We need a helical worm gear motor for firms that build slow conveyors, feeders and mixers. They want one unit that bolts on and turns their shaft at 5 to 6.5 rpm with at least 320 Nm, from 0.37 kW. Jams push that to 420 Nm. Nothing is lifted. Reckon on 8,000 running hours in halls that get hosed down, so IP55. Most sites have 400 V three-phase at 50 Hz, some have 230 V three-phase, and the electrician has to be able to set either on site.

It has to drop onto machines that are already drilled. Their shaft is 28 mm with an 8 mm key and goes right through a hollow output 120 mm long. They mount to either side face, 57 mm from the middle, on a 95 mm spigot with eight M8 on a 115 mm circle. Or they use feet: four 11 mm holes on 120 x 90 mm, with the shaft 86 mm above the floor. Dealers swap motors, so the motor must have the standard IEC B14 face and shaft for its power. The guards leave 560 mm of length along the motor and 260 mm of height above the feet. One fitter lifts it into place, so keep it under 22 kg.

We'd make 20,000 a year, and I want it built for about 260 dollars. We are a die-casting and machining firm. We can't grind gear flanks, and we own no worm hob.

---

**What the shaft asks for**

A four-pole motor on 50 Hz runs at about 1,400 rpm under load, so 240:1 gives 5.8 rpm. At 370 W it makes 370 / (2π x 1,400 / 60) = 2.52 Nm. Without losses that would be 606 Nm at the output, so I may lose up to 47 % and still deliver 320 Nm. The jam load of 420 Nm sizes the gears, keys and thrust bearings; the load listed for the output, 474 Nm, is 13 % above it.

**Splitting 240:1 between helix and worm**

I take 8:1 in the helical pair and 30:1 in the worm. The worm has one start, module 4 and a 30 mm pitch diameter. It sits 75 mm from the axis of a 30-tooth wheel. Its lead angle is atan(4 / 30) = 7.6 degrees. With friction of 0.08 on the flanks its efficiency is about 0.60. With 0.97 for the helical pair, the output is about 355 Nm.

A 4:1 pair with a 60-tooth wheel would be easier on the pinion. In the same space the worm would be module 2, its lead angle 3.8 degrees and its efficiency 0.44, which leaves about 257 Nm. That fails. Going the other way, 16:1 in one helical pair at 40 mm centres leaves a pinion of 4.7 mm pitch diameter. At 8:1 the pinion has 11 teeth of module 0.8 and an 8.9 mm pitch diameter, against 88 teeth.

**Three modules that plug together**

The B14 face for 0.37 kW is IEC 71: a 70 mm spigot, four M6 on 85 mm and a 14 x 30 mm shaft. I also make the joint between pre-stage and worm box a B14 face, so each module unbolts alone. At 420 Nm out, the worm needs 420 / (30 x 0.60) = 23 Nm. A 14 mm shaft end with 11 mm left beside its keyway would see about 90 MPa there. The IEC 80 end is 19 mm with 15.5 mm left, and sees 32 MPa, so I use that.

Each shaft end runs inside the next module's keyed bore. Couplings would add the 40 and 30 mm of the two shaft ends to a 503 mm unit, and 573 mm breaks the length limit.

The worm's axis is 161 mm above the feet, and the terminal box reaches 110 mm above the motor's axis. A motor in line with the worm would stand 271 mm high. I therefore hang the pre-stage's 40 mm offset downward, which gives 231 mm.

**Seven kilonewtons along the worm**

At 420 Nm the wheel's 60 mm pitch radius puts 7.0 kN along the worm, in either direction. Two angular contact bearings take it, a 7206 and a 7305. One pushes on the nose of the input flange, the other on a shim and circlip. The output hub runs in two 6010 ball bearings, with a shim on each side to centre the wheel under the worm.

The worm is 42CrMo4, nitrided. Carburising would move the flanks and we cannot grind them back; nitriding keeps them true, and polishing finishes them. The helical gears are 16MnCr5, hobbed, given only a thin hard case so that they move little, and polished.

The pinion would be weak on a long span. I put its motor-side bearing at the end of a snout, 26 mm in front of the adapter's joint, so its two bearings are 38.5 mm apart.

**A bronze wheel without a worm hob**

Tin bronze is right against the steel worm, but a one-piece wheel would put another 0.27 litres, or 2.4 kg, of bronze into the hub. At roughly 10 dollars a kilogram that is nearly a tenth of the cost aim. The hub is therefore sand-cast iron, and only the rim is bronze.

The rim is cast alone, with chills round the toothed zone for a fine grain. It is shrunk onto a 90 mm seat with 0.08 mm of grip. Bronze grows more than iron, and 60 degrees of warming takes about 0.04 mm of that away, so six M8 screws also clamp it to the hub's flange. At 16 kN each and friction of 0.12 on a 37.5 mm radius they hold about 430 Nm by themselves. That is under 3 % above a jam on an assumed friction, so what the warm shrink fit adds must be worked out.

The teeth are milled on five axes to the worm's envelope. I estimate 160 minutes a wheel, or 53,000 machine hours a year. That will do for test units but cannot carry the series: we must buy a worm hob.

**Cases**

At 20,000 a year the eleven case parts are die cast in one aluminium alloy, A380, and machined at seats, joints and screw holes. Iron is about 2.7 times as dense. Turning just 1.7 kg of these castings into iron would use up the 2.7 kg I have in hand. The process asks for draft, cored bosses and even walls. The worm housing needs four slides. The motor frame has parallel fins in each quarter, so that one slide can draw each quarter.

**The motor**

The stator is 110 mm across and 70 mm long, with 24 slots, and is shrunk into the frame. A warm frame loses 0.06 of the 0.1 mm grip, so a set screw backs it. The rotor has 22 skewed bars cast in aluminium and an air gap of 0.25 mm. To hold that gap, the laminations are stamped 0.4 mm oversize and ground on their shaft after the cage is cast.

Six leads rise through bushes to a block with six studs. Three brass links set star for 400 V or delta for 230 V. A nylon fan under a drawn steel cowl blows air along the fins.

Bearings, seals, O-rings, keys, screws, gland and terminal block are bought in catalogue sizes.

**Order of assembly**

1. Shrink and screw the rim to the hub, add shims and bearings, lay the wheel into the housing, close the cover and press in the output seals.
2. Pass the bare worm over the wheel, 8.7 mm above its place, and lower it into mesh. Press on its bearings. The bolts for the pre-stage go into the input flange before the flange is fitted. Then set the shim and circlip, press in the end cap, and fill with 0.7 litres of oil.
3. Put the wheel shaft into the gear case, screw the pinion into mesh from the motor side and fit the adapter. Press on the nose bearing, push in the seal round the pinion's sleeve, add 0.14 litres of oil and close the output flange.
4. Build the motor, drawing its leads up through the neck while the drive end is open. Then bolt the three modules together.

**Check against the brief**

- Speed: met, 5.8 rpm at 1,400 rpm, within 5 to 6.5.
- 320 Nm: to be tested; about 355 Nm by the sum above. Bearing, seal and oil losses aren't in it and may take about 35 Nm at most; they must be added up before release.
- 420 Nm in a jam: to be tested. The shaft end sees 32 MPa. A wheel tooth, 6.28 x 28 mm at the pitch line, sees 40 MPa in shear if it carries everything. Bending at the worm's 20 mm necks is still to be calculated.
- 8,000 hours: to be tested. The flanks of the small pinion and of the bronze wheel are the weak spots; I estimate both close to what they can carry for that life. Both need a proper life calculation first, and larger gears if they fall short.
- IP55: to be tested, once the joints between modules are sealed. Turning shafts have lip seals, and each module's own joints have O-rings or gaskets. The two B14 joints between modules are bare metal, so there only the lip seals behind them stop water, and their lips face inward. Both joints need an O-ring or sealing compound, which isn't in the model yet.
- 400 and 230 V: met, by moving the links.
- Hollow shaft, side faces and feet: met, to the sizes given (28 mm bore, 95 mm spigots, shaft 86 mm up). The motor is wider than the box and reaches about 17 mm past the plane of either side face, so a machine's wall must end short of the input flange. Whether the existing walls do is still to be asked of the buyer.
- IEC motor face: met, size 71 B14.
- Length and height: met, 503 and 231 mm against 560 and 260 mm.
- Mass: met, 19.3 kg against 22 kg.
- 260 dollars: not costed; it needs a priced parts list. Die casting, the iron hub and catalogue parts serve it. Milled wheel teeth work against it until we have the hob.
- 20,000 a year: missed as long as the wheels are milled; it takes the worm hob.

Three trade-offs remain. With a 7.6 degree lead a load can creep back, which is acceptable only because nothing is lifted. Neither gear case has a drain or level plug, since both are filled for life. The winding has no thermistors and relies on the machine's overload relay; whether every machine has one is an open question to the buyer.

design.py (build123d, millimetres) builds the pieces and their assembly, and ends with product, the parts list, where each made piece names the folder of its shop programs. Its other words: bodies: what moves as one, the first standing still; joins: how the copies of a body hold; joints: a tree, each at 0 in the pose drawn; couples: gears, screws, belts and cables; order: each copy with the way it comes from, and how far; show: about six seconds of the product at work; stands: false if it is held, hung or bolted down; mounted: what a wall, door or bench holds; yearly: how many are made in a year; spec: the ratings, loads, sizes and flows of such a product; harnesses: wires and cables with their ends, holds and runs, cut to length; fills: oil, gas, sand, potting or vacuum in a vessel, not drawn; tolerances: datums, sizes and fits that matter, by piece. Part 1 of 3:

FILE: design.py
"""Helical worm gear motor: 0.37 kW four-pole motor, 8:1 helical pre-stage, 30:1 worm box of size 75."""

from functools import cache
from math import acos, atan, atan2, copysign, cos, degrees, hypot, pi, radians, sin, sqrt, tan

from build123d import *


def ring(circle, count, start=0):
    """Places evenly spaced on a circle of that diameter."""
    return [(circle / 2 * cos(a), circle / 2 * sin(a)) for a in (radians(start + k * 360 / count) for k in range(count))]


def both_sides(*places):
    return [(side * x, y) for x, y in places for side in (1, -1)]


def corners(x, y):
    return [(x, y), (-x, y), (-x, -y), (x, -y)]


def stepped(start, z, steps, end, lead=None, edge=0.5):
    """Turned outline: a face from diameter start at z, chamfered steps (diameter, to z), and a face to diameter end. The first may have a lead-in (rise, length)."""
    points = [(start / 2, z)]
    for d, to in steps:
        rise = d / 2 - points[-1][0]
        c, run = lead or [edge if abs(rise) > 2 * edge else abs(rise)] * 2
        points += [(d / 2 - copysign(c, rise), z), (d / 2, z + copysign(run, to - z)), (d / 2, to)]
        z, lead = to, None
    return list(dict.fromkeys((round(r, 4), round(h, 4)) for r, h in points + [(end / 2, z)]))


# Allowances and fits
STOCK, BORE_STOCK = 0.5, 0.6  # on a cast face, on a cast diameter
SLIP, TIGHT, SEAT = 0.04, 0.06, 0.01  # play of a spigot, grip of a shrink fit and of a bearing ring
SOCKET_PLAY, SOCKET_MOUTH, RELIEF = 0.03, 1, 3.15  # IEC inputs: F7 bore for a j6 shaft, its chamfer, the groove in which its keyway ends
SHIM = 0.5  # picked at assembly, to leave its shaft 0.05 to 0.1 of end float
SQUEEZE, LOCK = 0.2, 0.5  # share of its thickness that a rubber gasket gives; a lock washer drawn tight
PITCH = {3: 0.5, 4: 0.7, 5: 0.8, 6: 1, 8: 1.25, 16.66: 1.337, 20: 1.5}
CLEAR = {3: 3.4, 4: 4.5, 5: 5.5, 6: 6.6, 8: 9}
COUNTERBORE = {5: 9.5, 6: 11}
CORD, GROOVE_DEPTH, GROOVE_WIDTH = 2.5, 2, 3.15  # O-rings
SEAL_WIDTH, CENTRE_DEPTH = 7, 2.5
LIP_LEAD, BORE_LEAD = (1.4, 3.5), (0.8, 0.8 / tan(radians(30)))  # cones that lead a shaft into its seal, and a seal or O-ring into its bore

# Bearings: bore, outside, width. The worm's thrust of 6 to 8 kN takes two angular contact bearings, face to face
BEARINGS = {6010: (50, 80, 16), 7305: (25, 62, 17), 7206: (30, 62, 16), 6004: (20, 42, 12), 6001: (12, 28, 8), 6202: (15, 35, 11), 637: (7, 26, 9)}
# Parallel keys to DIN 6885: width, height, depth in the shaft, depth in the hub
KEYS = {5: (5, 5, 3, 2.3), 6: (6, 6, 3.5, 2.8), 8: (8, 7, 4, 3.3)}

# Worm box 075. Origin on the output axis, x along the worm, y up, z toward the cover
CENTRES, BELOW, ABOVE, HALF_LENGTH, HALF_WIDTH = 75, 86, 119, 86, 56
PAD, PAD_RISE, CORNER, RIM_INSIDE, SIDE_WALL, WINDOW = 45, 1.5, 6, 37, 80, 77
TOP_RISE, SET_BACK, RAIL_GROOVE, GROOVE_FLOOR = 2.5, 2, 10, 113  # the rails between the pads lie back from both faces, and the top ones are grooved
WINDOW_TOP, LEDGE, DECK, DECK_WIDTH, FIN_TOP, SIDE_FIN, WEB, DRUM, TUNNEL_WALL = 110, 32, 105, 58, 115, 36, 2, 146, 25
FOOT_HOLE, FOOT_X, FOOT_Z, SIDE_HOLES = 11, 60, 45, (-60, 93)
WASHER_SEAT, SEAT_FLOOR, SEAT_CUTTER = 20, 34, 9.525  # flats for the M10 washers of the foot bolts
FACE, SPIGOT, HUB_END, STAR, FACE_THREAD = 57, 95, 60, 137, 14
FACE_CIRCLE, COVER_CIRCLE, NOTCH_CIRCLE = 115, 147, 152
FACE_HOLES, COVER_SCREWS = ring(FACE_CIRCLE, 8), ring(COVER_CIRCLE, 8, 22.5)
JOINT, COVER_TOP, COVER_SPIGOT, COVER_ROOM, COVER_THREAD = 40, 48, 134, 162, 14
OUTPUT_SEAT, OUTPUT_SHOULDER, OUTPUT_SEAL, OUTPUT_SEAL_WIDTH = 30, 46, 72, 8
OUTPUT_BORE, HUB_SHOULDER = BEARINGS[6010][1], OUTPUT_SEAT - SHIM  # a shim on each side centres the wheel under the worm
WORM_BORE, WORM_BOSS, FAR_BEARING, NEAR_BEARING, CLIP_GROOVE, CLIP_WIDTH = 62, 73, -56, 60, 65, 2.15
BOSS_FLAT, FLAT_LEAN, FLAT_HEIGHT, FLATS = 37.3, 17, 23, [(-73, -53.5), (58, 75)]  # raised on the flanks of both bearing bosses
WORM_TAIL = FAR_BEARING - BEARINGS[7305][2]
CLIP_AT = WORM_TAIL - SHIM
PLUG_X, PLUG_SEAT, PLUG_THREAD, PLUG_BOSS = 41, 110, 16.66, 24  # G3/8
FLANGE_SCREWS, FLANGE_THREAD = ring(74, 4), 16
FLANGE_TAPS = [(CENTRES + y, z) for y, z in FLANGE_SCREWS]
TOP, BOTTOM = Plane((0, ABOVE, 0), (1, 0, 0), (0, 1, 0)), Plane((0, -BELOW, 0), (1, 0, 0), (0, -1, 0))
RIGHT, LEFT = Plane((HALF_LENGTH, 0, 0), (0, 1, 0), (1, 0, 0)), Plane((-HALF_LENGTH, 0, 0), (0, 1, 0), (-1, 0, 0))
BACK = Plane((0, 0, 0), (1, 0, 0), (0, 0, -1))
WORM_ENDS = [(RIGHT, HALF_LENGTH - NEAR_BEARING), (LEFT, HALF_LENGTH + FAR_BEARING)]  # each with the depth of its bearing seat
FEET, SIDE_FEET = corners(FOOT_X, FOOT_Z), [(y, z) for z in (FOOT_Z, -FOOT_Z) for y in SIDE_HOLES]
PADS = [(TOP, FEET), (BOTTOM, FEET), (RIGHT, SIDE_FEET), (LEFT, SIDE_FEET)]
RECESSES = [(TOP, ABOVE - FIN_TOP), (BOTTOM, BELOW - SIDE_WALL), (RIGHT, HALF_LENGTH - SIDE_WALL), (LEFT, HALF_LENGTH - SIDE_WALL)]
OUTPUT_FACE = stepped(OUTPUT_SEAL - 4, HUB_END, [(SPIGOT - 0.02, FACE)], STAR + 4)
COVER_BORE = stepped(90, OUTPUT_SEAT, [(OUTPUT_BORE, OUTPUT_SHOULDER), (OUTPUT_SEAL, HUB_END + 1)], OUTPUT_SEAL - 4)
COVER_INSIDE = stepped(86, OUTPUT_SEAT, [(COVER_SPIGOT - 0.1, JOINT)], COVER_ROOM + 8)
COVER_GROOVE = 33

# Worm and wheel
WORM_MODULE, WHEEL_TEETH, WHEEL_WIDTH, WHEEL_TIP, WHEEL_BEVEL, WORM_BACKLASH = 4, 30, 28, 130, 3, 0.2
LEAD, WHEEL_PITCH = pi * WORM_MODULE, WORM_MODULE * WHEEL_TEETH
WORM_PITCH = 2 * CENTRES - WHEEL_PITCH
WORM_TIP, WORM_ROOT, THROAT = WORM_PITCH + 2 * WORM_MODULE, WORM_PITCH - 2.4 * WORM_MODULE, WORM_PITCH / 2 - WORM_MODULE
FLANK_REACH, ROOT_ROUND = WORM_TIP / 2 + 0.2, 1  # the wheel's flanks end this far from the worm's axis, and the root is rounded below them
THROAT_HALF = sqrt(THROAT ** 2 - (CENTRES - WHEEL_TIP / 2) ** 2)
WORM_NECK, WORM_HALF, WORM_END, WORM_SHAFT_BORE, WORM_BORE_DEPTH, WORM_KEYWAY = 20, 20, 107.5, 19, 42, 35
WORM_LIFT = 8.7  # the tunnel lets the worm pass this high over the wheel, before its bearings go in
WORM_FAR = stepped(0, WORM_TAIL, [(25 + SEAT, FAR_BEARING)], 32)
WORM_NEAR = stepped(WORM_SHAFT_BORE - 2, WORM_END, [(30 + SEAT, NEAR_BEARING)], WORM_TIP, LIP_LEAD)
WORM_WAIST = [(WORM_TIP / 2, 57), (WORM_NECK / 2, 47), (WORM_NECK / 2, WORM_HALF + 15), (WORM_TIP / 2, WORM_HALF),
              (WORM_TIP / 2, -WORM_HALF), (WORM_NECK / 2, -WORM_HALF - 15), (WORM_NECK / 2, -46), (16, -53)]
HUB_BORE, HUB_NECK, HUB_SEAT, RIM_GRIP, KEYWAY_ANGLE = 28, 58, 90, 0.08, -72
HUB_FACE, RIM_BORE, RIM_SCREWS, RIM_THREAD = 6, 60, ring(75, 6, 30), 14
HUB_FRONT = stepped(HUB_BORE - 8, HUB_END, [(50 + SEAT, HUB_SHOULDER), (HUB_NECK, HUB_FACE), (HUB_SEAT + RIM_GRIP, 0)], 0, LIP_LEAD)
HUB_BACK = stepped(HUB_BORE - 8, -HUB_END, [(50 + SEAT, -HUB_SHOULDER), (HUB_NECK, -WHEEL_WIDTH / 2), (HUB_SEAT + RIM_GRIP, 0)], 0, LIP_LEAD)
RIM_SEAT = stepped(HUB_SEAT + 4, -WHEEL_WIDTH / 2, [(HUB_SEAT, HUB_FACE), (RIM_BORE, WHEEL_WIDTH / 2 + 1)], 0)
HUB_INSIDE = [(HUB_BORE / 2 + 0.5, HUB_END), (HUB_BORE / 2, HUB_END - 0.5), (HUB_BORE / 2, 0.5 - HUB_END), (HUB_BORE / 2 + 0.5, -HUB_END)]
RIM_EDGE = [(WHEEL_TIP / 2 - WHEEL_BEVEL, WHEEL_WIDTH / 2), (WHEEL_TIP / 2, WHEEL_WIDTH / 2 - WHEEL_BEVEL), (WHEEL_TIP / 2, THROAT_HALF)]

# Input flange, IEC 80 B14. Origin on the housing's end face
INPUT_FACE, FLANGE_D, FLANGE_SPIGOT, FLANGE_BOLTS = 112.5, 120, 80, ring(100, 4, 45)
FLANGE_HEIGHT, FLANGE_BACK, FLANGE_SEAL, FLANGE_SEAL_AT = INPUT_FACE - HALF_LENGTH, 16, 55, 12
FLANGE_RECESS, FLANGE_HEADS, NOSE, NOSE_GROOVE, NOSE_BORE = FLANGE_HEIGHT - 3.5, 16.5, -10, -7, 52
FLANGE_REAR = stepped(NOSE_BORE - 6, NOSE, [(WORM_BORE - SLIP, 0)], WORM_BOSS + 18)
FLANGE_FRONT = stepped(FLANGE_D + 4, FLANGE_HEIGHT, [(FLANGE_SPIGOT + SLIP, FLANGE_RECESS), (FLANGE_SEAL, FLANGE_SEAL_AT)], NOSE_BORE - 2)

# Pre-stage. Origin on its output axis, y up, z toward the motor
OFFSET, PLATE, GASKET, CASE_LENGTH, CHAMBER, CHAMBER_FLOOR, CHAMBER_D = 40, 8, 0.5, 68, 36.5, 33, 76
GASKET_SET = 0.05  # what the hard fibre gives under its screws
CASE_X = INPUT_FACE + PLATE + GASKET - GASKET_SET
ADAPTER_X = CASE_X + CASE_LENGTH
PINION_AT, CASE_FACE = (0, -OFFSET), Plane((0, 0, 0), (-1, 0, 0), (0, 0, -1))
CASE_OUTLINE = [(0, 42), (14, 40.5), (46.5, 19.5), (51, 11.5), (51.5, -13.5), (47, -18.5), (30, -27)]
CASE_DRAFT, CASE_ROUND, HUMP_WIDTH, HUMP_END = 1, 1.5, 49, 65
HUMP_PROFILE = [(45, 31), (36.5, 46.5), (34.5, 47.5), (33.5, 52), (6, HUMP_END)]  # y and z: the roof falls, steps down and slopes to the adapter
HUMP_FALL, HUMP_SLOPE = [Plane((0, y1, z1), z_dir=(0, z1 - z0, y0 - y1)) for (y0, z0), (y1, z1) in (HUMP_PROFILE[:2], HUMP_PROFILE[-2:])]
BARREL_PROFILE = [(28.5, -STOCK), (32.5, 37), (35, 50), (35, CASE_LENGTH + STOCK)]  # under the pinion's axis
KEEL, KEEL_FROM, KEEL_DEPTH, GUSSETS = (34, 17), 47, 42.5, [(11, 39), (-13, 37)]  # the lug under the barrel, wide at root and tip; each gusset's height and reach
LABEL, LABEL_GAUGE = (30, 22, 1.5), 0.1
CASE_SCREWS, DOWELS = both_sides((42.5, 15), (43, -29), (22, -47)), both_sides((33, -27))
CASE_THREAD, CASE_HEADS, DOWEL, DOWEL_PLAY, DOWEL_DEPTH = 10.5, 5.2, 4, 0.03, 7  # the dowels are tight in the flange, and slip into the case
PLATE_BOSS, PLATE_SEAL, PLATE_HUB, NOSE_HUB = 20.5, 35, 50, 31
PLATE_FRONT = stepped(PLATE_SEAL - 4, -3, [(FLANGE_SPIGOT, 0)], FLANGE_D + 4)
NOSE_SEAT = PLATE_BOSS - BEARINGS[637][2] - SHIM
REAR_SEAT, ADAPTER_CIRCLE, ADAPTER_THREAD = 48, 72, 12
ADAPTER_SCREWS = ring(ADAPTER_CIRCLE, 4)
ADAPTER_TAPS = [(x, y - OFFSET) for x, y in ADAPTER_SCREWS]
# Motor adapter, IEC 71 B14 input
MOTOR_FLANGE, MOTOR_SPIGOT, MOTOR_BOLTS, MOTOR_THREAD = 105, 70, ring(85, 4, 45), 12
ADAPTER_HEIGHT, ADAPTER_BACK, ADAPTER_HEADS, ADAPTER_SEAL, ADAPTER_SEAL_AT = 19, 9, 10.5, 40, 7
SNOUT, SNOUT_TIP, SNOUT_BORE, SNOUT_ROOT = 35, -26, 26, 2.5  # carries the pinion's bearing close to its teeth
SNOUT_SEAT = SNOUT_TIP + BEARINGS[6001][2]
ADAPTER_REAR = stepped(50, NOSE, [(WORM_BORE - SLIP, 0)], ADAPTER_CIRCLE + 18)
SNOUT_INSIDE = stepped(SNOUT + 3, SNOUT_TIP, [(BEARINGS[6001][1], SNOUT_SEAT), (SNOUT_BORE, SNOUT_SEAT + 4)], SNOUT_BORE - 4)
ADAPTER_FRONT = stepped(MOTOR_FLANGE + 4, ADAPTER_HEIGHT, [(MOTOR_SPIGOT + SLIP, ADAPTER_HEIGHT - 3), (ADAPTER_SEAL, ADAPTER_SEAL_AT)], SNOUT_BORE)
# Helical pair and its shafts; z from the middle of the wheel
GEAR_X, GEAR_MODULE, PINION_TEETH, GEAR_TEETH, GEAR_WIDTH, SHIFT, GEAR_BACKLASH = 144, 0.8, 11, 88, 12, 0.35, 0.05
GEAR_HUB, GEAR_HUB_WIDTH = 34, 16
GEAR_HELIX = degrees(acos(GEAR_MODULE * (PINION_TEETH + GEAR_TEETH) / 2 / OFFSET))
PINION_PITCH = 2 * OFFSET * PINION_TEETH / (PINION_TEETH + GEAR_TEETH)
PINION_TIP, GEAR_TIP = PINION_PITCH + 2 * GEAR_MODULE * (1 + SHIFT), 2 * OFFSET - PINION_PITCH + 2 * GEAR_MODULE * (1 - SHIFT)
PINION_FROM, PINION_TO, PINION_NECK, COVE = INPUT_FACE + PLATE_BOSS - GEAR_X, GEAR_WIDTH / 2 + 1, 7.4, 2
PINION_SEAT = ADAPTER_X + SNOUT_TIP - GEAR_X
NECK_END, PINION_SHOULDER, PINION_CLIP = PINION_SEAT - 2.5, PINION_SEAT + BEARINGS[6001][2], (11.5, PINION_SEAT - 1.1, 1.1)
SLEEVE, SLEEVE_END, SLEEVE_DEPTH, SLEEVE_KEYWAY = 25, 60, 28, 24
PINION_NOSE = stepped(0, PINION_FROM - BEARINGS[637][2], [(7 + SEAT, PINION_FROM)], PINION_TIP)
PINION_JOURNAL = [*stepped(PINION_TIP, NECK_END, [(12 + SEAT, PINION_SHOULDER)], 16), (8, PINION_SHOULDER + 1), (SLEEVE / 2, PINION_SHOULDER + 4)]
PINION_SLEEVE = stepped(12, SLEEVE_END, [(SLEEVE, PINION_SHOULDER + 4)], SLEEVE, LIP_LEAD)
STUB, STUB_KEY, GEAR_KEY, GEAR_BORE, SHAFT_COLLAR = 40, 32, 14, 20, 25  # IEC 80 shaft end, 19 x 40
STUB_SHOULDER, REAR_SHOULDER = INPUT_FACE - GEAR_X, CASE_X + REAR_SEAT - SHIM - BEARINGS[6202][2] - GEAR_X
SHAFT_FRONT = stepped(0, STUB_SHOULDER - STUB, [(WORM_SHAFT_BORE, STUB_SHOULDER), (20 + SEAT, PINION_FROM)], SHAFT_COLLAR)
SHAFT_REAR = stepped(0, REAR_SHOULDER + BEARINGS[6202][2], [(15 + SEAT, REAR_SHOULDER), (GEAR_BORE + 0.03, -GEAR_HUB_WIDTH / 2)], SHAFT_COLLAR)
GEAR_CLIP = (19, GEAR_HUB_WIDTH / 2, 1.5)  # groove: diameter, from, width

# Motor, frame 71. Origin on its flange face, y up, z toward the fan
MOTOR_X = ADAPTER_X + ADAPTER_HEIGHT
BARREL, STATOR_D, FRAME_FROM, FRAME_TO, FIN_TIP, FIN_PITCH = 116, 110, 31, 145, 68, 9.6
FRAME_MID = (FRAME_FROM + FRAME_TO) / 2
LUG_CIRCLE, LUG, FRAME_LUG, SHIELD_LUG, TOP_LUG_THREAD = 125, 12, 7.5, 8, 18
SHIELD_SCREWS, FRAME_FRONT = ring(LUG_CIRCLE, 4), CASE_FACE.offset(-FRAME_FROM)
NUTTED_LUGS = [SHIELD_SCREWS[k] for k in (0, 2, 3)]
NUT_SEATS = [*[Plane((x, y, FRAME_FROM + FRAME_LUG), (x, y, 0), (0, 0, 1)) for x, y in NUTTED_LUGS],
             *[Plane((x, y, FRAME_TO - FRAME_LUG), (x, y, 0), (0, 0, -1)) for x, y in SHIELD_SCREWS]]
FRAME_BORE = stepped(LUG_CIRCLE + LUG + 4, FRAME_FROM, [(STATOR_D, FRAME_TO + 1)], STATOR_D - 6, BORE_LEAD)
FRAME_END = stepped(LUG_CIRCLE + LUG + 4, FRAME_TO, [(STATOR_D, FRAME_TO - 2)], STATOR_D - 6, BORE_LEAD)
MOTOR_PAD_FACE, MOTOR_PADS, PAD_THREAD = 59, corners(40, 24), 14
PLATE_FACE, PLATE_SIZE, PLATE_SCREWS, PLATE_GAUGE, PLATE_THREAD = 67.5, (47, 71), [(0, 30), (0, -30)], 0.61, 7
NECK, NECK_TOP, NECK_Z, NECK_SCREWS, NECK_THREAD = 66, 69.5, 69, corners(26, 26), 15
LEAD_HOLE, LEAD_DEPTH, LEAD_HOLES = 10, 20, both_sides((13.5, 22))  # the M4 ring lugs pass one at a time
BUSH_SEAT, BUSH_BORE, BUSH_LENGTH, BUSH_COLLAR = -11.5, 5, 6, 2  # each bush sits on a flat ledge in the neck and grips three sleeved leads
DRAIN, DRAINS, UNDERSIDE = 5, both_sides((38, 0)), Plane((0, -BARREL / 2, FRAME_MID), (0, 0, 1), (0, -1, 0))  # for condensate
ON_NECK = Plane((0, NECK_TOP, NECK_Z), (1, 0, 0), (0, 1, 0))
FLANKS = [Plane((0, 0, FRAME_MID), (0, 1, 0), (side, 0, 0)) for side in (-1, 1)]
MOTOR_SEAL, DRIVE_SEAT, REAR_BEARING, WAVE_ROOM, REAR_HEIGHT = 26, 8, 3, 2, 24
SHIELD_SPIGOT, SHIELD_CORD, SHIELD_GROOVE = 6, 2, (STATOR_D - 3, 1.7, 2.65)  # groove: diameter, from the joint face, width
DRIVE_FRONT = stepped(MOTOR_SEAL - 4, -2.5, [(MOTOR_SPIGOT, 0)], MOTOR_FLANGE + 4)
DRIVE_RIM = stepped(98, FRAME_FROM + SHIELD_SPIGOT, [(STATOR_D - SLIP, FRAME_FROM)], LUG_CIRCLE + LUG + 4)
DRIVE_BORE = stepped(46, DRIVE_SEAT + BEARINGS[6202][2], [(BEARINGS[6202][1], DRIVE_SEAT), (MOTOR_SEAL, -4)], MOTOR_SEAL - 4)
REAR_RIM = stepped(98, -SHIELD_SPIGOT, [(STATOR_D - SLIP, 0)], LUG_CIRCLE + LUG + 6)
REAR_BORE = stepped(46, REAR_BEARING, [(BEARINGS[6202][1], REAR_BEARING + BEARINGS[6202][2] + WAVE_ROOM), (MOTOR_SEAL, REAR_HEIGHT + 1)], MOTOR_SEAL - 4)
# Active parts
STACK, STATOR_BORE, AIR_GAP, SLOTS, BARS, ROTOR_BORE, END_RING, END_TURNS = 70, 67, 0.25, 24, 22, 22, 10, 20
TURNS_CIRCLE, TURNS_BUILD = 84, 14
ROTOR_D, SKEW, CAGE_BORE = STATOR_BORE - 2 * AIR_GAP, 360 / SLOTS, 40
ROTOR_STAMPED = ROTOR_D + 0.4  # the outside is finished on the shaft's centres, once the cage is cast and the shaft pressed in
STACK_AT, STATOR_GRIP = FRAME_MID - STACK / 2, 0.1  # the warm frame takes 0.06 off the grip, so a set screw backs it
MOTOR_SHAFT, MOTOR_STUB, MOTOR_KEY, ROTOR_COLLAR = 14, 30, 20, 25  # IEC 71 shaft end, 14 x 30
FAN_AT, FAN_HUB, FAN_D, FAN_FLAT, FAN_GRIP, BLADES, SHAFT_END = 171, 16, 116, 5.5, 0.09, 9, 191
ROTOR_FRONT = stepped(0, -MOTOR_STUB, [(MOTOR_SHAFT, 0), (15 + SEAT, DRIVE_SEAT + BEARINGS[6202][2]), (20, STACK_AT), (ROTOR_BORE + TIGHT, STACK_AT + STACK)], ROTOR_COLLAR)
ROTOR_REAR = stepped(0, SHAFT_END, [(MOTOR_SHAFT, FAN_AT), (15 + SEAT, FRAME_TO + REAR_BEARING), (20, STACK_AT + STACK + 5)], ROTOR_COLLAR)
FAN_CLIP, END_THREAD = (13.4, FAN_AT + FAN_HUB + 0.2, 1.1), 12.5
# Cowl, from its mouth
COWL_AT, COWL_MOUTH, COWL_D, COWL_END, COWL_LENGTH, COWL_GAUGE = 136, 140, 134, 104, 73, 1.21
COWL_SCREW_AT, COWL_SCREW_ANGLE, COWL_THREAD = 13, -7, 9.5  # each screw passes just beside a shield bolt
COWL_SEAT = COWL_MOUTH / 2 - COWL_GAUGE - 0.2
COWL_SCREWS = [Plane((0, 0, 0), (0, 0, 1), (x, y, 0)) for x, y in ring(2, 4, COWL_SCREW_ANGLE)]
GRILLE_HOLE, GRILLE_PITCH = 8, 11
GRILLE = [(i * GRILLE_PITCH, j * GRILLE_PITCH) for i in range(-4, 5) for j in range(-4, 5) if i * i + j * j <= 13]
# Terminal box. Origin under its floor, x toward the back, y toward the gearbox
BOX, BOX_RIM, BOX_HEIGHT, BOX_FLOOR, RUBBER, LID_FLANGE, LID_HEIGHT = 86, 94, 30.5, 3, 1, 3.5, 8.5
LID_SCREWS, LID_THREAD, ENTRIES, ENTRY_SEAT = corners(42, 42), 9, [(18, 14), (-18, 14)], 30
ENTRY_PAD, ENTRY_WALL = 68, Plane((1 - BOX_RIM / 2, 0, 0), (0, -1, 0), (-1, 0, 0))
BOX_FOOT, BOX_GAP = 8.4, RUBBER * (1 - SQUEEZE)  # four feet stand on the frame through the gasket, so the earth bond keeps its clamp
# The block's supply row and the earth screw face the entries, with room for the cores to fan out
BLOCK_X, BLOCK_Y, BLOCK_SEAT, BLOCK_HEIGHT, STUD_PITCH, LINK_GAUGE = 5, -10, 8, 10, 18, 0.76
BLOCK_SCREWS, EARTH = [(BLOCK_X, BLOCK_Y + j * STUD_PITCH / 2) for j in (1, -1)], (-27, -8)
STUDS = [(BLOCK_X + i * STUD_PITCH / 2, BLOCK_Y + j * STUD_PITCH) for i in (-1, 1) for j in (1, 0, -1)]
STUD_COLLAR, STUD_HEIGHT, THIN_NUT = 2, 13, 2
RING_LUG, LUG_REACH, LUG_AXIS, LEAD_BARREL, SUPPLY_BARREL = 0.8, 11, 1.5, 3.6, 4.4  # M4 ring lugs: thickness, where the wire leaves, barrels with their sleeves
GLAND_LENGTH, GLAND_THREAD = 27, 8
GLAND_SEAL, SUPPLY_CABLE = (10, 18), 8  # the gland's seal is drawn closed on a 4 x 1.5 mm2 cable

# Wiring
# Studs to IEC 60034-8: each start faces the finish of the phase before it, so the links go straight across for delta
TERMINALS = ["U1", "V1", "W1", "W2", "U2", "V2"]
PHASE_AMPS, LINE_AMPS = 1.1, 1.9  # the supply carries most in delta, at 230 V
LEAD_WIRE, LEAD_COLOURS, LEAD_D, BUNDLE = "0.75 mm2 silicone 600 V", {"U": "red", "V": "white", "W": "black"}, 2.8, 5.2  # one and three, sleeved
# Angles from the top of the end turns. The welds are staggered by a slot: each has its angle, its offset toward the drive end and its free length to the tape
TAPE_ANGLE, TAPE_OFFSET, WELDS = 52.5, 3, [(75, 6, 19.5), (90, 3, 33), (105, 0, 46)]
TAPE_TO_BUSH, FORK_HEIGHT, JACKET_INSIDE = 40, 4, 3  # the sleeves end above the box's floor, the supply's jacket inside its wall
# For each ring lug: the way it points, the free length of its wire, and the places in the box that this is led through
STARTS = {"U1": (115, 24), "V1": (130, 36, (-15, 10, 15)), "W1": (130, 54, (-15, 10, 12), (-16, -8, 15))}
FINISHES = {"W2": (50, 30), "U2": (50, 40, (24, 12, 17)), "V2": (50, 58, (25, 12, 13), (28, -8, 17))}
TAILS = {"U1": (170, 27), "V1": (175, 42, (-24, 4, 22)), "W1": (175, 60, (-24, 4, 18), (-24, -16, 23)),
         "PE": (240, 85, (-20, 4, 8), (-18, -22, 9), (-28, -33, 11))}  # the longest, so that it lets go last
CORES = {"L1": "brown", "L2": "black", "L3": "grey", "PE": "green-yellow"}


def lean(depth, inside=False):
    """How far a die-cast wall leans over its depth."""
    return sqrt(abs(depth)) / (5.8 if inside else 10)


def draft(depth, inside=False):
    return degrees(atan(lean(depth, inside) / abs(depth)))


def turned(outline):
    with BuildPart() as part:
        with BuildSketch(Plane.XZ):
            Polygon(*outline, align=None)
        revolve(axis=Axis.Z)
    return part.part


def rod(d, z0, z1, d1=None):
    return turned([(0, z0), (d / 2, z0), ((d1 or d) / 2, z1), (0, z1)])


def tube(bore, d, z0, z1):
    return turned([(bore / 2, z0), (d / 2, z0), (d / 2, z1), (bore / 2, z1)])


def boss(d, root, tip):
    """A cast boss, d across at its tip."""
    return rod(d, tip, root, d + 2 * lean(tip - root))


def core(d, mouth, floor):
    """A cast hole, d across at its mouth."""
    return rod(d, mouth, floor, d - 2 * lean(mouth - floor, True))


def skim(outline, way):
    """What the lathe takes off a casting, from the side way (+1 or -1)."""
    far = outline[0][1] + 3 * way
    return turned(outline + [(outline[-1][0], far), (outline[0][0], far)])


def drilled(d, depth):
    return turned([(0, 1), (d / 2, 1), (d / 2, -depth), (0, -depth - d / 2 / tan(radians(70)))])


def tap_drill(d):
    return round(d - PITCH[d] + 0.01, 1)


def drill_depth(d, depth):
    return depth + 1.6 * PITCH[d]


def tapped(d, depth):
    r, floor = tap_drill(d) / 2, -drill_depth(d, depth)
    return turned([(0, 1), (d / 2, 1), (d / 2, -depth), (r, -depth), (r, floor), (0, floor - r / tan(radians(70)))])


def centre_hole(z, way):
    """A 60 degree centre in the end face at z."""
    return turned([(0, z), (CENTRE_DEPTH * tan(radians(30)), z), (0, z - way * CENTRE_DEPTH)])


def lead_in(d, z, way):
    """Outline of the cone at the mouth z of a bore, which looks toward way (+1 or -1)."""
    return [(d / 2 + BORE_LEAD[0], z), (d / 2, z - way * BORE_LEAD[1])]


def mouth(d, z, way):
    outline = lead_in(d, z, way)
    return turned([(0, z), *outline, (0, outline[-1][1])])


def pilot(d, depth):
    """A cored lead for a drill of that size, which keeps its boss from being a lump."""
    return core(d - 0.3, STOCK, -depth)


def tap_pilot(d, depth):
    return pilot(tap_drill(d), drill_depth(d, depth))


def at(shape, places=((0, 0),), on=Plane.XY):
    """Copies of a shape at places on a plane."""
    return [getattr(on, "location", on) * Pos(*place) * shape for place in places]


def around(shape, count, start=0):
    return [Rot(0, 0, start + k * 360 / count) * shape for k in range(count)]


def join(*features, mode=Mode.ADD):
    """Adds features, or lists of them, to the piece in hand."""
    add([one for feature in features for one in (feature if isinstance(feature, list) else [feature])], mode=mode)


def cut(*features):
    join(*features, mode=Mode.SUBTRACT)


def level(z):
    return Plane.XY.offset(z)


def up(z):
    return Pos(0, 0, z)


def drafted(sketch, z0, z1, inside=False):
    """A cast wall or pocket that has the sketch's outline at z0 and narrows toward z1."""
    with BuildPart() as part:
        extrude(up(z0) * sketch.sketch, z1 - z0, taper=draft(z1 - z0, inside))
    return part.part


def wedge(root, tip, height, shift=(0, 0)):
    """A rib or pad that tapers from one rectangle to another."""
    with BuildPart() as part:
        with BuildSketch():
            Rectangle(*root)
        with BuildSketch(level(height)), Locations(shift):
            Rectangle(*tip)
        loft(ruled=True)
    return part.part


def bent_slot(circle, width, angle):
    with BuildSketch() as slot:
        SlotArc(Edge.make_circle(circle / 2, start_angle=-angle / 2, end_angle=angle / 2), width)
    return slot


def panel(length, width, corner):
    with BuildSketch() as sketch:
        RectangleRounded(length, width, corner)
    return sketch


def hub_keyway(bore, key, z0, z1):
    width, _, _, depth = KEYS[key]
    return Solid.make_box(bore / 2 + depth, width, z1 - z0, Plane((0, -width / 2, z0)))


def relief_diameter(bore, key):
    return bore + 2 * KEYS[key][3] + 0.6


def input_socket(bore, key, z, depth, keyway):
    """A blind keyed bore in the end face at z, with its chamfer and the relief groove for the slotting tool."""
    d = bore + SOCKET_PLAY
    return [up(z) * drilled(d, depth), rod(d + 2 * SOCKET_MOUTH, z, z - SOCKET_MOUTH, d), hub_keyway(bore, key, z - keyway, z),
            rod(relief_diameter(bore, key), z - keyway - RELIEF, z - keyway)]


def make_key(key, length):
    with BuildPart() as part:
        with BuildSketch(Plane.YZ):
            SlotOverall(length, KEYS[key][0], rotation=90)
        extrude(amount=KEYS[key][1])
    return part.part


def key_place(d, key, z):
    return Pos(d / 2 - KEYS[key][2], 0, z)


def toothed(module, teeth, helix, shift, backlash, z0, z1):
    """Involute helical teeth from z0 to z1; at z = 0 one tooth lies on +x."""
    slant, pressure, gap = radians(helix), radians(20), 2 * pi / teeth
    alpha, pitch = atan(tan(pressure) / cos(slant)), module * teeth / 2 / cos(slant)
    base, tip, root = pitch * cos(alpha), pitch + module * (1 + shift), pitch - module * (1.25 - shift)
    half = (pi / 2 + 2 * shift * tan(pressure)) / teeth - backlash / 2 / pitch + tan(alpha) - alpha
    twist, low = degrees(tan(slant) / pitch), max(base, root)
    flank = [(r, half - tan(acos(base / r)) + acos(base / r)) for r in (low + (tip - low) * (k / 5) ** 1.5 for k in range(6))]
    foot, crest = flank[0][1], flank[-1][1]
    polar = lambda *points: [(r * cos(a), r * sin(a)) for r, a in points]
    with BuildLine() as tooth:
        Spline(polar(*[(r, -a) for r, a in flank]))
        ThreePointArc(polar((tip, -crest), (tip, 0), (tip, crest)))
        Spline(polar(*flank[::-1]))
        Polyline(polar(*dict.fromkeys([(low, foot), (root, foot), (root, gap - foot), (low, gap - foot)])))
    outline = Wire([copy for edge in tooth.edges() for copy in around(edge, teeth, twist * z0)])
    return up(z0) * Solid.extrude_linear_with_rotation(Face(outline), (0, 0, 0), (0, 0, z1 - z0), twist * (z1 - z0))


# ---- Worm box

@cache
def output_boss():
    """The scalloped mounting face with its spigot: worm box 075, the same on both sides."""
    with BuildSketch() as star:
        Circle(STAR / 2 + 0.3)
        with PolarLocations(NOTCH_CIRCLE / 2, 8, 22.5):
            Circle(14.7, mode=Mode.SUBTRACT)
        fillet([v for v in star.vertices() if abs(v.Y) > 1], 2.5)
    return [drafted(star, COVER_TOP, FACE + STOCK), boss(SPIGOT + BORE_STOCK, FACE, HUB_END + STOCK)]


@cache
def output_cores(wall):
    """Pockets in the mounting face, the groove in its spigot, the bearing seat and the pockets round it."""
    with BuildSketch() as outer:
        Polygon((0, 0), *ring(2 * STAR, 16)[:2], align=None)
        Circle(STAR / 2 - 3, mode=Mode.INTERSECT)
        for circle, r in ((0, 50), (NOTCH_CIRCLE, 18), (108, 4.4)):
            with PolarLocations(circle / 2, 1, 22.5):
                Circle(r, mode=Mode.SUBTRACT)
        Rectangle(2 * STAR, 14.5, mode=Mode.SUBTRACT)
        fillet(outer.vertices(), 1)
    with BuildSketch() as inner:
        Circle(wall)
        with PolarLocations(FACE_CIRCLE / 2 + 6, 8):
            SlotCenterToCenter(12, 12, mode=Mode.SUBTRACT)
        fillet(inner.vertices(), 1.5)
    pocket = BACK.location * drafted(outer, -FACE - STOCK, -COVER_TOP - 1.5, True)
    inside, floor = OUTPUT_SEAT - STOCK, COVER_TOP - 2
    hollow = drafted(inner, inside, floor, True) + core(2 * wall + 0.2, inside, JOINT - 2) - boss(88, floor, inside)
    return [*around(pocket, 8), *around(pocket.mirror(Plane.XZ), 8), hollow, *at(core(5, floor, FACE - 4), ring(95, 16)),
            *at(tap_pilot(8, FACE_THREAD), FACE_HOLES, level(FACE)), *around(drafted(bent_slot(81, 3.5, 81), HUB_END + STOCK, COVER_TOP + 1, True), 4, 45),
            core(BEARINGS[6010][1] - BORE_STOCK, inside, OUTPUT_SHOULDER - STOCK), core(OUTPUT_SEAL - BORE_STOCK, HUB_END + STOCK, OUTPUT_SHOULDER - STOCK)]


def set_backs():
    """What lies between the corner pads, before the rails."""
    across, upright = 2 * (HALF_LENGTH - PAD), ABOVE + BELOW - 2 * PAD
    return [level(HALF_WIDTH).location * Pos(0, (ABOVE - BELOW) / 2) * wedge(size, (size[0] - 1.5, size[1] - 1.5), -SET_BACK) for size in ((across, 400), (400, upright))]


def boss_flat(x0, x1):
    """A low flat on the flank of a bearing boss, from the worm's axis upward."""
    with BuildPart() as part:
        join(at(drafted(panel(x1 - x0 + 1.6, FLAT_HEIGHT + 1.6, 2.5), TUNNEL_WALL, BOSS_FLAT + 3, True), [((x0 + x1) / 2, CENTRES + FLAT_HEIGHT / 2 - 1.5)]))
        split(bisect_by=Plane((0, CENTRES, 0)).rotated((-FLAT_LEAN, 0, 0)).offset(BOSS_FLAT), keep=Keep.BOTTOM)
    return part.part


def housing_half():
    """The front half of the worm housing, as far as the back is its mirror image."""
    height, deck = ABOVE + BELOW, TOP.offset(DECK - ABOVE)
    with BuildSketch() as drum:
        Circle(DRUM / 2)
        Rectangle(2 * WINDOW + 4, 72)
        with Locations((0, -WINDOW / 2)):
            Rectangle(72, WINDOW + 4)
        with Locations(*COVER_SCREWS[1:3]):
            Circle(8)
        with Locations(*ring(DRUM - 4, 4, 45)[:2]):
            Circle(4.5)
        fillet([v for v in drum.vertices() if abs(Vector(v).length - DRUM / 2) < 0.01], 2)
    with BuildPart() as part:
        with BuildSketch(), Locations((0, (ABOVE - BELOW) / 2)):
            with Locations((0, (PAD_RISE - TOP_RISE) / 2)):
                Rectangle(2 * (HALF_LENGTH - PAD_RISE), height - PAD_RISE - TOP_RISE)
            with GridLocations(2 * HALF_LENGTH + STOCK - PAD, height + STOCK - PAD, 2, 2):
                Rectangle(PAD + STOCK, PAD + STOCK)
            with GridLocations(2 * HALF_LENGTH + 2 * STOCK, height + 2 * STOCK, 2, 2):
                RegularPolygon(CORNER, 4, mode=Mode.SUBTRACT)
        extrude(amount=HALF_WIDTH)
        recess = wedge((300, 2 * RIM_INSIDE - 1), (300, 2 * RIM_INSIDE + 0.2), 8)
        cut([side.offset(-depth).location * recess for side, depth in RECESSES], set_backs(),
            at(drafted(panel(2 * (HALF_LENGTH - PAD) - 1, RAIL_GROOVE, 2), 0, GROOVE_FLOOR - ABOVE, True), [(0, -(RIM_INSIDE + HALF_WIDTH - SET_BACK) / 2)], TOP),
            at(drafted(panel(2 * WINDOW, WINDOW_TOP + WINDOW, 4), HALF_WIDTH, LEDGE, True), [(0, (WINDOW_TOP - WINDOW) / 2)]),
            at(drafted(panel(2 * WINDOW - 3, DECK + WINDOW - 6, 3), LEDGE, WEB, True), [(0, (DECK - WINDOW - 3) / 2)]),
            at(drafted(panel(125, DECK_WIDTH, 2), FIN_TOP - DECK, 0, True), on=deck),
            at(drafted(panel(10, DECK_WIDTH, 2), FIN_TOP - DECK, 0, True), both_sides((72, 0)), deck))
        join(at(wedge((2 * WINDOW, 74), (2 * WINDOW, 72), TUNNEL_WALL), [(0, 66.5)]), drafted(drum, 0, JOINT + STOCK, True),
             at(wedge((76, 3.8), (73, 2.4), SIDE_FIN - TUNNEL_WALL), [(0, 82), (0, 91.5)], level(TUNNEL_WALL)),
             at(wedge((56, 4), (54, 2.5), 9), both_sides((37, -18)), deck), [boss_flat(*ends) for ends in FLATS])
    return part.part


def worm_rooms():
    """What the slide at each end leaves free: the bearing seat and half of the tunnel."""
    with BuildSketch() as section:
        Circle(WORM_BORE / 2 - 1.5)
        Rectangle(WORM_BORE, 42, mode=Mode.INTERSECT)
    return [side.location * Pos(CENTRES, 0) * (core(WORM_BORE - BORE_STOCK, STOCK, -depth - 2) + BACK.location * drafted(section, depth + 2, HALF_LENGTH, True))
            for side, depth in WORM_ENDS]


def bearing_boss(depth):
    r = WORM_BOSS / 2
    return turned([(0, -depth - 6), (23, -depth - 6), (r - 1.2, -depth - 5.2), (r, -depth - 4), (r, -6), (r - 0.4, STOCK), (0, STOCK)])


def thinning(side, reach, lugs=()):
    """A pocket that keeps the drum's wall even, and reaches so far toward the worm."""
    with BuildSketch() as pocket:
        with Locations((0, -8)):
            Rectangle(64, 55)
        Rectangle(40, 71)
        fillet(pocket.vertices(), 2)
        with Locations((reach / 2, 0)):
            Rectangle(reach, 44)
        for place, d in [((CENTRES, 0), WORM_BOSS), *[(lug, 12) for lug in lugs]]:
            with Locations(place):
                Circle(d / 2 + 0.2, mode=Mode.SUBTRACT)
    return side * (drafted(pocket, -5, -35, True) + drafted(panel(62, 70, 3), -5, -10, True)) - rod(DRUM - 5, -HALF_WIDTH, HALF_WIDTH)


@cache
def worm_housing_casting():
    flange_lug = turned([(0, -22), (4, -21), (6, -19), (6, -6), (5.6, STOCK), (0, STOCK)])
    with BuildSketch() as pad:
        RectangleRounded(33, 11.5, 1)
        Circle(8.3, mode=Mode.SUBTRACT)
        fillet([v for v in pad.vertices() if abs(v.X) < 8], 1)
    pad_pockets = drafted(pad, STOCK, -5.5, True)
    half, lugs = housing_half(), at(flange_lug, FLANGE_TAPS, RIGHT)
    with BuildPart() as part:
        join(half, half.mirror(Plane.XY))
        join(at(wedge((88, 4), (86, 2.5), 9), [(-21, 0)], TOP.offset(DECK - ABOVE)), at(wedge((127, 26), (127, 12), 2.5), on=TOP.offset(DECK - ABOVE)),  # a ridge over the tunnel
             at(boss(PLUG_BOSS - 1, DECK - ABOVE, PLUG_SEAT + STOCK - ABOVE), [(PLUG_X, 0)], TOP),
             *[at(bearing_boss(depth), [(CENTRES, 0)], side) for side, depth in WORM_ENDS], lugs,
             [BACK.location * one for one in [boss(STAR + 0.8, JOINT, COVER_TOP), *output_boss()]])
        cut(core(COVER_ROOM + 2, HALF_WIDTH, JOINT + STOCK), core(COVER_SPIGOT - BORE_STOCK, JOINT + STOCK, STOCK - OUTPUT_SEAT),
            [BACK.location * one for one in output_cores(64.8)], *worm_rooms(), thinning(RIGHT.location, 48, FLANGE_TAPS),
            thinning(RIGHT.location, 48).mirror(Plane.YZ), thinning(BOTTOM.location, 10), at(tap_pilot(8, COVER_THREAD), COVER_SCREWS[5:7], BACK.offset(JOINT)),
            at(tap_pilot(8, COVER_THREAD), COVER_SCREWS, level(JOINT)), at(tap_pilot(6, FLANGE_THREAD), FLANGE_TAPS, RIGHT),
            at(pilot(tap_drill(6), 26), [FLANGE_TAPS[2]], RIGHT),
            at(pilot(15, 7), [(PLUG_X, 0)], TOP.offset(PLUG_SEAT - ABOVE)), *[at(pilot(FOOT_HOLE, 7), feet, side) for side, feet in PADS],
            [pocket - lugs for side, feet in PADS for pocket in at(pad_pockets, [(x, z + copysign(0.5, z)) for x, z in feet], side)])
    return part.part


def washer_seats():
    """Paths of the cutter that takes the draft off the inside of the top and bottom pads."""
    inset = SEAT_CUTTER / 2 - 0.3
    return both_sides((FOOT_X, WINDOW_TOP - inset), (FOOT_X, inset - WINDOW))


def make_worm_housing():
    with BuildPart() as part:
        add(worm_housing_casting())
        for side in (1, -1):
            with BuildSketch(level(side * SEAT_FLOOR)), Locations(*washer_seats()):
                SlotCenterToCenter(WASHER_SEAT, SEAT_CUTTER)
            extrude(amount=side * (HALF_WIDTH - SEAT_FLOOR), mode=Mode.SUBTRACT)
        cut(mouth(OUTPUT_SEAL, -HUB_END, -1), *[at(mouth(WORM_BORE, 0, 1), [(CENTRES, 0)], side) for side in (RIGHT, LEFT)])
        cut(at(skim(OUTPUT_FACE, 1), on=BACK), at(tapped(8, FACE_THREAD), FACE_HOLES, BACK.offset(FACE)),
            rod(OUTPUT_BORE, 1 - OUTPUT_SEAT, -OUTPUT_SHOULDER), rod(OUTPUT_SEAL, -OUTPUT_SHOULDER, -HUB_END - 1),
            skim(stepped(COVER_ROOM, JOINT, [(COVER_SPIGOT, OUTPUT_SEAT - 1)], 0, BORE_LEAD), 1), at(tapped(8, COVER_THREAD), COVER_SCREWS, level(JOINT)),
            [side.location * rod(400, 0, 1) for side, _ in PADS], *[at(drilled(FOOT_HOLE, 11), feet, side) for side, feet in PADS],
            at(rod(WORM_BORE, 1, NEAR_BEARING - 1 - HALF_LENGTH), [(CENTRES, 0)], RIGHT), at(tapped(6, FLANGE_THREAD), FLANGE_TAPS, RIGHT),
            at(rod(WORM_BORE, 1, -FAR_BEARING - 1 - HALF_LENGTH), [(CENTRES, 0)], LEFT),
            at(rod(CLIP_GROOVE, 0, CLIP_WIDTH), [(CENTRES, 0)], LEFT.offset(-CLIP_AT - HALF_LENGTH)),  # DIN 472 groove
            at(rod(PLUG_BOSS, 0, 1) + rod(PLUG_THREAD, 0, -14), [(PLUG_X, 0)], TOP.offset(PLUG_SEAT - ABOVE)))
    return part.part


def cover_reliefs():
    """Under the rim, beside the tapped holes."""
    return around(drafted(bent_slot(144, 8.4, 14), JOINT - STOCK, COVER_TOP - 3, True), 8)


@cache
def output_cover_casting():
    with BuildSketch() as ears:
        Circle(STAR / 2 + 1.5)
        add(around(bent_slot(COVER_CIRCLE, 14.4, 45).sketch, 4))
        fillet([v for v in ears.vertices() if Vector(v).length < COVER_CIRCLE / 2], 4)
    with BuildPart() as part:
        join(drafted(ears, JOINT - STOCK, COVER_TOP), boss(COVER_SPIGOT + BORE_STOCK, JOINT, OUTPUT_SEAT - STOCK), output_boss())
        cut(output_cores(61.8), cover_reliefs())
    return part.part


def o_ring_groove(d, z):
    return tube(d - 2 * GROOVE_DEPTH, d + 1, z, z + GROOVE_WIDTH)


def make_output_cover():
    with BuildPart() as part:
        add(output_cover_casting())
        cut(skim(OUTPUT_FACE, 1), skim(COVER_INSIDE, -1), skim(COVER_BORE, -1), mouth(OUTPUT_SEAL, HUB_END, 1), o_ring_groove(COVER_SPIGOT, COVER_GROOVE),
            at(tapped(8, FACE_THREAD), FACE_HOLES, level(FACE)), at(rod(CLEAR[8], JOINT - 1, COVER_TOP + 1), COVER_SCREWS))
    return part.part


def lugged(d, places, lug):
    with BuildSketch() as neck:
        Circle(d / 2)
        with Locations(*places):
            Circle(lug / 2)
        fillet([v for v in neck.vertices() if Vector(v).length < d / 2 + 0.1], 3)
    return neck


def flange_slots():
    """Slots for prying the flanges apart."""
    return around(Pos(FLANGE_D / 2, 0, FLANGE_HEIGHT + STOCK) * wedge((6, 9), (5, 8), -5), 2)

@cache
def input_flange_casting():
    top = FLANGE_HEIGHT + STOCK
    with BuildPart() as part:
        join(boss(FLANGE_D - 0.6, top, FLANGE_BACK))
        fillet(part.edges().sort_by(Axis.Z)[0], 2)
        join(BACK.location * drafted(lugged(69, FLANGE_SCREWS, 13), -FLANGE_BACK, STOCK), boss(WORM_BORE + BORE_STOCK, 0, NOSE - STOCK))
        cut(core(FLANGE_SPIGOT - BORE_STOCK, top, FLANGE_RECESS + STOCK), core(FLANGE_SEAL - BORE_STOCK, top, FLANGE_SEAL_AT + STOCK),
            core(NOSE_BORE + 0.8, FLANGE_SEAL_AT + STOCK, NOSE - STOCK), around(drafted(bent_slot(100, 7.5, 66), top, top - 6.5, True), 4),
            at(pilot(CLEAR[6], 8.5), FLANGE_BOLTS, level(FLANGE_HEIGHT)), at(core(COUNTERBORE[6] - BORE_STOCK, top, FLANGE_HEADS + STOCK), FLANGE_SCREWS),
            at(pilot(CLEAR[6], FLANGE_HEADS - 1.5), FLANGE_SCREWS, level(FLANGE_HEADS)), flange_slots())
    return part.part


def make_input_flange():
    with BuildPart() as part:
        add(input_flange_casting())
        cut(skim(FLANGE_REAR, -1), skim(FLANGE_FRONT, 1), o_ring_groove(WORM_BORE, NOSE_GROOVE),
            at(rod(CLEAR[6], -1, FLANGE_HEIGHT), FLANGE_SCREWS + FLANGE_BOLTS), at(rod(COUNTERBORE[6], FLANGE_HEADS, FLANGE_HEIGHT), FLANGE_SCREWS))
    return part.part


def worm_gap(r):
    """Width of the thread's groove at a radius."""
    return LEAD / 2 + 2 * (r - WORM_PITCH / 2) * tan(radians(20))


def make_worm():
    with BuildPart() as groove:
        with BuildLine() as helix:
            Helix(LEAD, LEAD, WORM_PITCH / 2)
        with BuildSketch(Plane.XZ):
            Polygon(*[(r, side * worm_gap(r) / 2) for r, side in ((WORM_ROOT / 2, 1), (WORM_ROOT / 2, -1), (WORM_TIP / 2 + 1, -1), (WORM_TIP / 2 + 1, 1))], align=None)
        sweep(path=helix.line, is_frenet=True)
    with BuildPart() as part:
        add(turned(WORM_FAR + WORM_WAIST[::-1] + WORM_NEAR[::-1] + [(0, WORM_END)]))
        for k in range(-3, 3):
            cut(up(k * LEAD) * groove.part)
        cut(input_socket(WORM_SHAFT_BORE, 6, WORM_END, WORM_BORE_DEPTH, WORM_KEYWAY), centre_hole(WORM_TAIL, -1))  # takes an IEC 80 shaft
    return part.part


def make_hub():
    with BuildPart() as part:
        add(turned(HUB_FRONT[:-2] + HUB_BACK[-3::-1]))
        cut(turned([(0, HUB_END), *HUB_INSIDE, (0, -HUB_END)]), hub_keyway(HUB_BORE, 8, -HUB_END, HUB_END))  # worm box 075: 28 H8, key 8
        cut(at(tapped(8, RIM_THREAD), RIM_SCREWS, level(HUB_FACE)))
    return part.part


def flank_angle(r, z, side):
    """How far round the wheel the worm's thread reaches at (r, z), to one side, as it rolls through the mesh."""
    def reached(a):
        y = CENTRES - r * cos(a)
        x = side * (LEAD - worm_gap(hypot(y, z)) + WORM_BACKLASH) / 2 + LEAD * atan2(z, y) / (2 * pi)
        return a - (r * sin(a) - x) / (WHEEL_PITCH / 2)
    arc = acos(min(1, (CENTRES - sqrt(FLANK_REACH ** 2 - z * z)) / r))
    return side * max(side * reached(arc * k / 50) for k in range(-50, 51))


def tooth_space(z):
    """Section of one space of the worm wheel, on +x."""
    root, steps = CENTRES - sqrt(FLANK_REACH ** 2 - z * z), range(10)
    radii = [root + (WHEEL_TIP / 2 + 0.3 - root) * (k / steps[-1]) ** 2 for k in steps]
    left, right = [[Vector(r, 0, z).rotate(Axis.Z, degrees(flank_angle(r, z, side))) for r in radii] for side in (-1, 1)]
    across = lambda a, b, bulge: Edge.make_three_point_arc(a, (a + b) / 2 + (bulge, 0, 0), b)
    return Wire([Edge.make_spline(left, parameters=list(steps)), across(left[-1], right[-1], 2),
                 Edge.make_spline(right[::-1], parameters=list(steps)), across(right[0], left[0], -ROOT_ROUND)])


@cache
def make_wheel_rim():
    """Throated round the worm, with flanks that are its envelope and bear along lines."""
    space = Solid.make_loft([tooth_space((WHEEL_WIDTH / 2 + 0.2) * k / 5) for k in range(-5, 6)])
    with BuildPart() as part:
        add(turned([(0, WHEEL_WIDTH / 2), *RIM_EDGE, *[(r, -z) for r, z in RIM_EDGE[::-1]], (0, -WHEEL_WIDTH / 2)]))
        Torus(CENTRES, THROAT, mode=Mode.SUBTRACT)
        cut(around(space, WHEEL_TEETH, 180 / WHEEL_TEETH))
        cut(skim(RIM_SEAT, -1), at(rod(CLEAR[8], HUB_FACE, WHEEL_WIDTH), RIM_SCREWS))
    return part.part


# ---- Helical pre-stage

def keyhole(grow):
    """The outline round both bearing bosses of the output flange."""
    big, small = PLATE_HUB / 2 + grow, NOSE_HUB / 2 + grow
    s = (big - small) / OFFSET
    c = sqrt(1 - s * s)
    with BuildSketch() as sketch:
        Circle(big)
        with Locations(PINION_AT):
            Circle(small)
        Polygon((big * c, -big * s), (-big * c, -big * s), (-small * c, -OFFSET - small * s), (small * c, -OFFSET - small * s), align=None)
    return sketch


def case_outline():
    with BuildSketch() as sketch:
        Polygon(*CASE_OUTLINE[::-1], *[(-x, y) for x, y in CASE_OUTLINE[1:]], align=None)
    return sketch


def case_ears():
    with BuildSketch() as sketch, Locations((0, CASE_SCREWS[2][1])):
        RectangleRounded(2 * CASE_SCREWS[2][0] + 12, 12, 5)
        Rectangle(2 * CASE_SCREWS[2][0] + 4, 12, align=(Align.CENTER, Align.MIN))
    return sketch


@cache
def output_flange_casting():
    top = PLATE_BOSS + STOCK
    with BuildSketch() as bosses:
        Circle(PLATE_HUB / 2)
        with Locations(PINION_AT):
            Circle(NOSE_HUB / 2)
        with Locations((0, -OFFSET / 2)):
            Rectangle(15, OFFSET)
    with BuildPart() as part:
        join(boss(FLANGE_D - 0.6, -STOCK, PLATE + STOCK), boss(FLANGE_SPIGOT + BORE_STOCK, 0, -3 - STOCK), drafted(bosses, PLATE, top))
        cut(turned([(22, -3 - STOCK), (23, 3.5), (35.5, 3.5), (36.5, -3 - STOCK)]), Rot(0, 0, -90) * drafted(bent_slot(96, 9, 22), -STOCK, 3.5, True),
            core(BEARINGS[6004][1] - BORE_STOCK, top, top - BEARINGS[6004][2]), core(PLATE_SEAL - BORE_STOCK, -3 - STOCK, top - BEARINGS[6004][2]),
            at(core(BEARINGS[637][1] - BORE_STOCK, top, NOSE_SEAT + STOCK) + core(20, top, PLATE), [PINION_AT]))
    return part.part


def make_output_flange():
    with BuildPart() as part:
        add(output_flange_casting())
        with BuildSketch(level(PLATE)):
            Circle(FLANGE_D)
            add(keyhole(0.5).sketch, mode=Mode.SUBTRACT)
        extrude(amount=1, mode=Mode.SUBTRACT)
        cut(skim(PLATE_FRONT, -1), at(rod(6, -1, PLATE + 1), FLANGE_BOLTS),  # IEC 80 B14 face
            rod(FLANGE_D, PLATE_BOSS, PLATE_BOSS + 1), rod(BEARINGS[6004][1], PLATE_BOSS - BEARINGS[6004][2], PLATE_BOSS), rod(PLATE_SEAL, -4, PLATE_BOSS),
            at(rod(BEARINGS[637][1], NOSE_SEAT, PLATE_BOSS), [PINION_AT]), at(rod(DOWEL, -1, PLATE + 1), DOWELS), mouth(PLATE_SEAL, PLATE_FRONT[0][1], -1),
            at(rod(CLEAR[5], 0, PLATE + 1) + rod(COUNTERBORE[5], -1, CASE_HEADS), CASE_SCREWS))
    return part.part


def pinion_room():
    """What the core from the motor side leaves free."""
    with BuildPart() as part:
        join(at(core(WORM_BORE - BORE_STOCK, CASE_LENGTH + STOCK, 4), [PINION_AT]))
        cut(at(turned([(27.5, 4), (31, 55), (35, 55), (35, 4)]), [PINION_AT]))
        cut(at(turned([(25.5, 4), (31, 56), (35, 56), (35, 4)]).split(Plane((0, 0, 4), z_dir=(0, -15, -1))), [PINION_AT]))
        cut(boss(42, 0, REAR_SEAT + 6), at(boss(10, 0, 15), CASE_SCREWS[4:]))
    return part.part
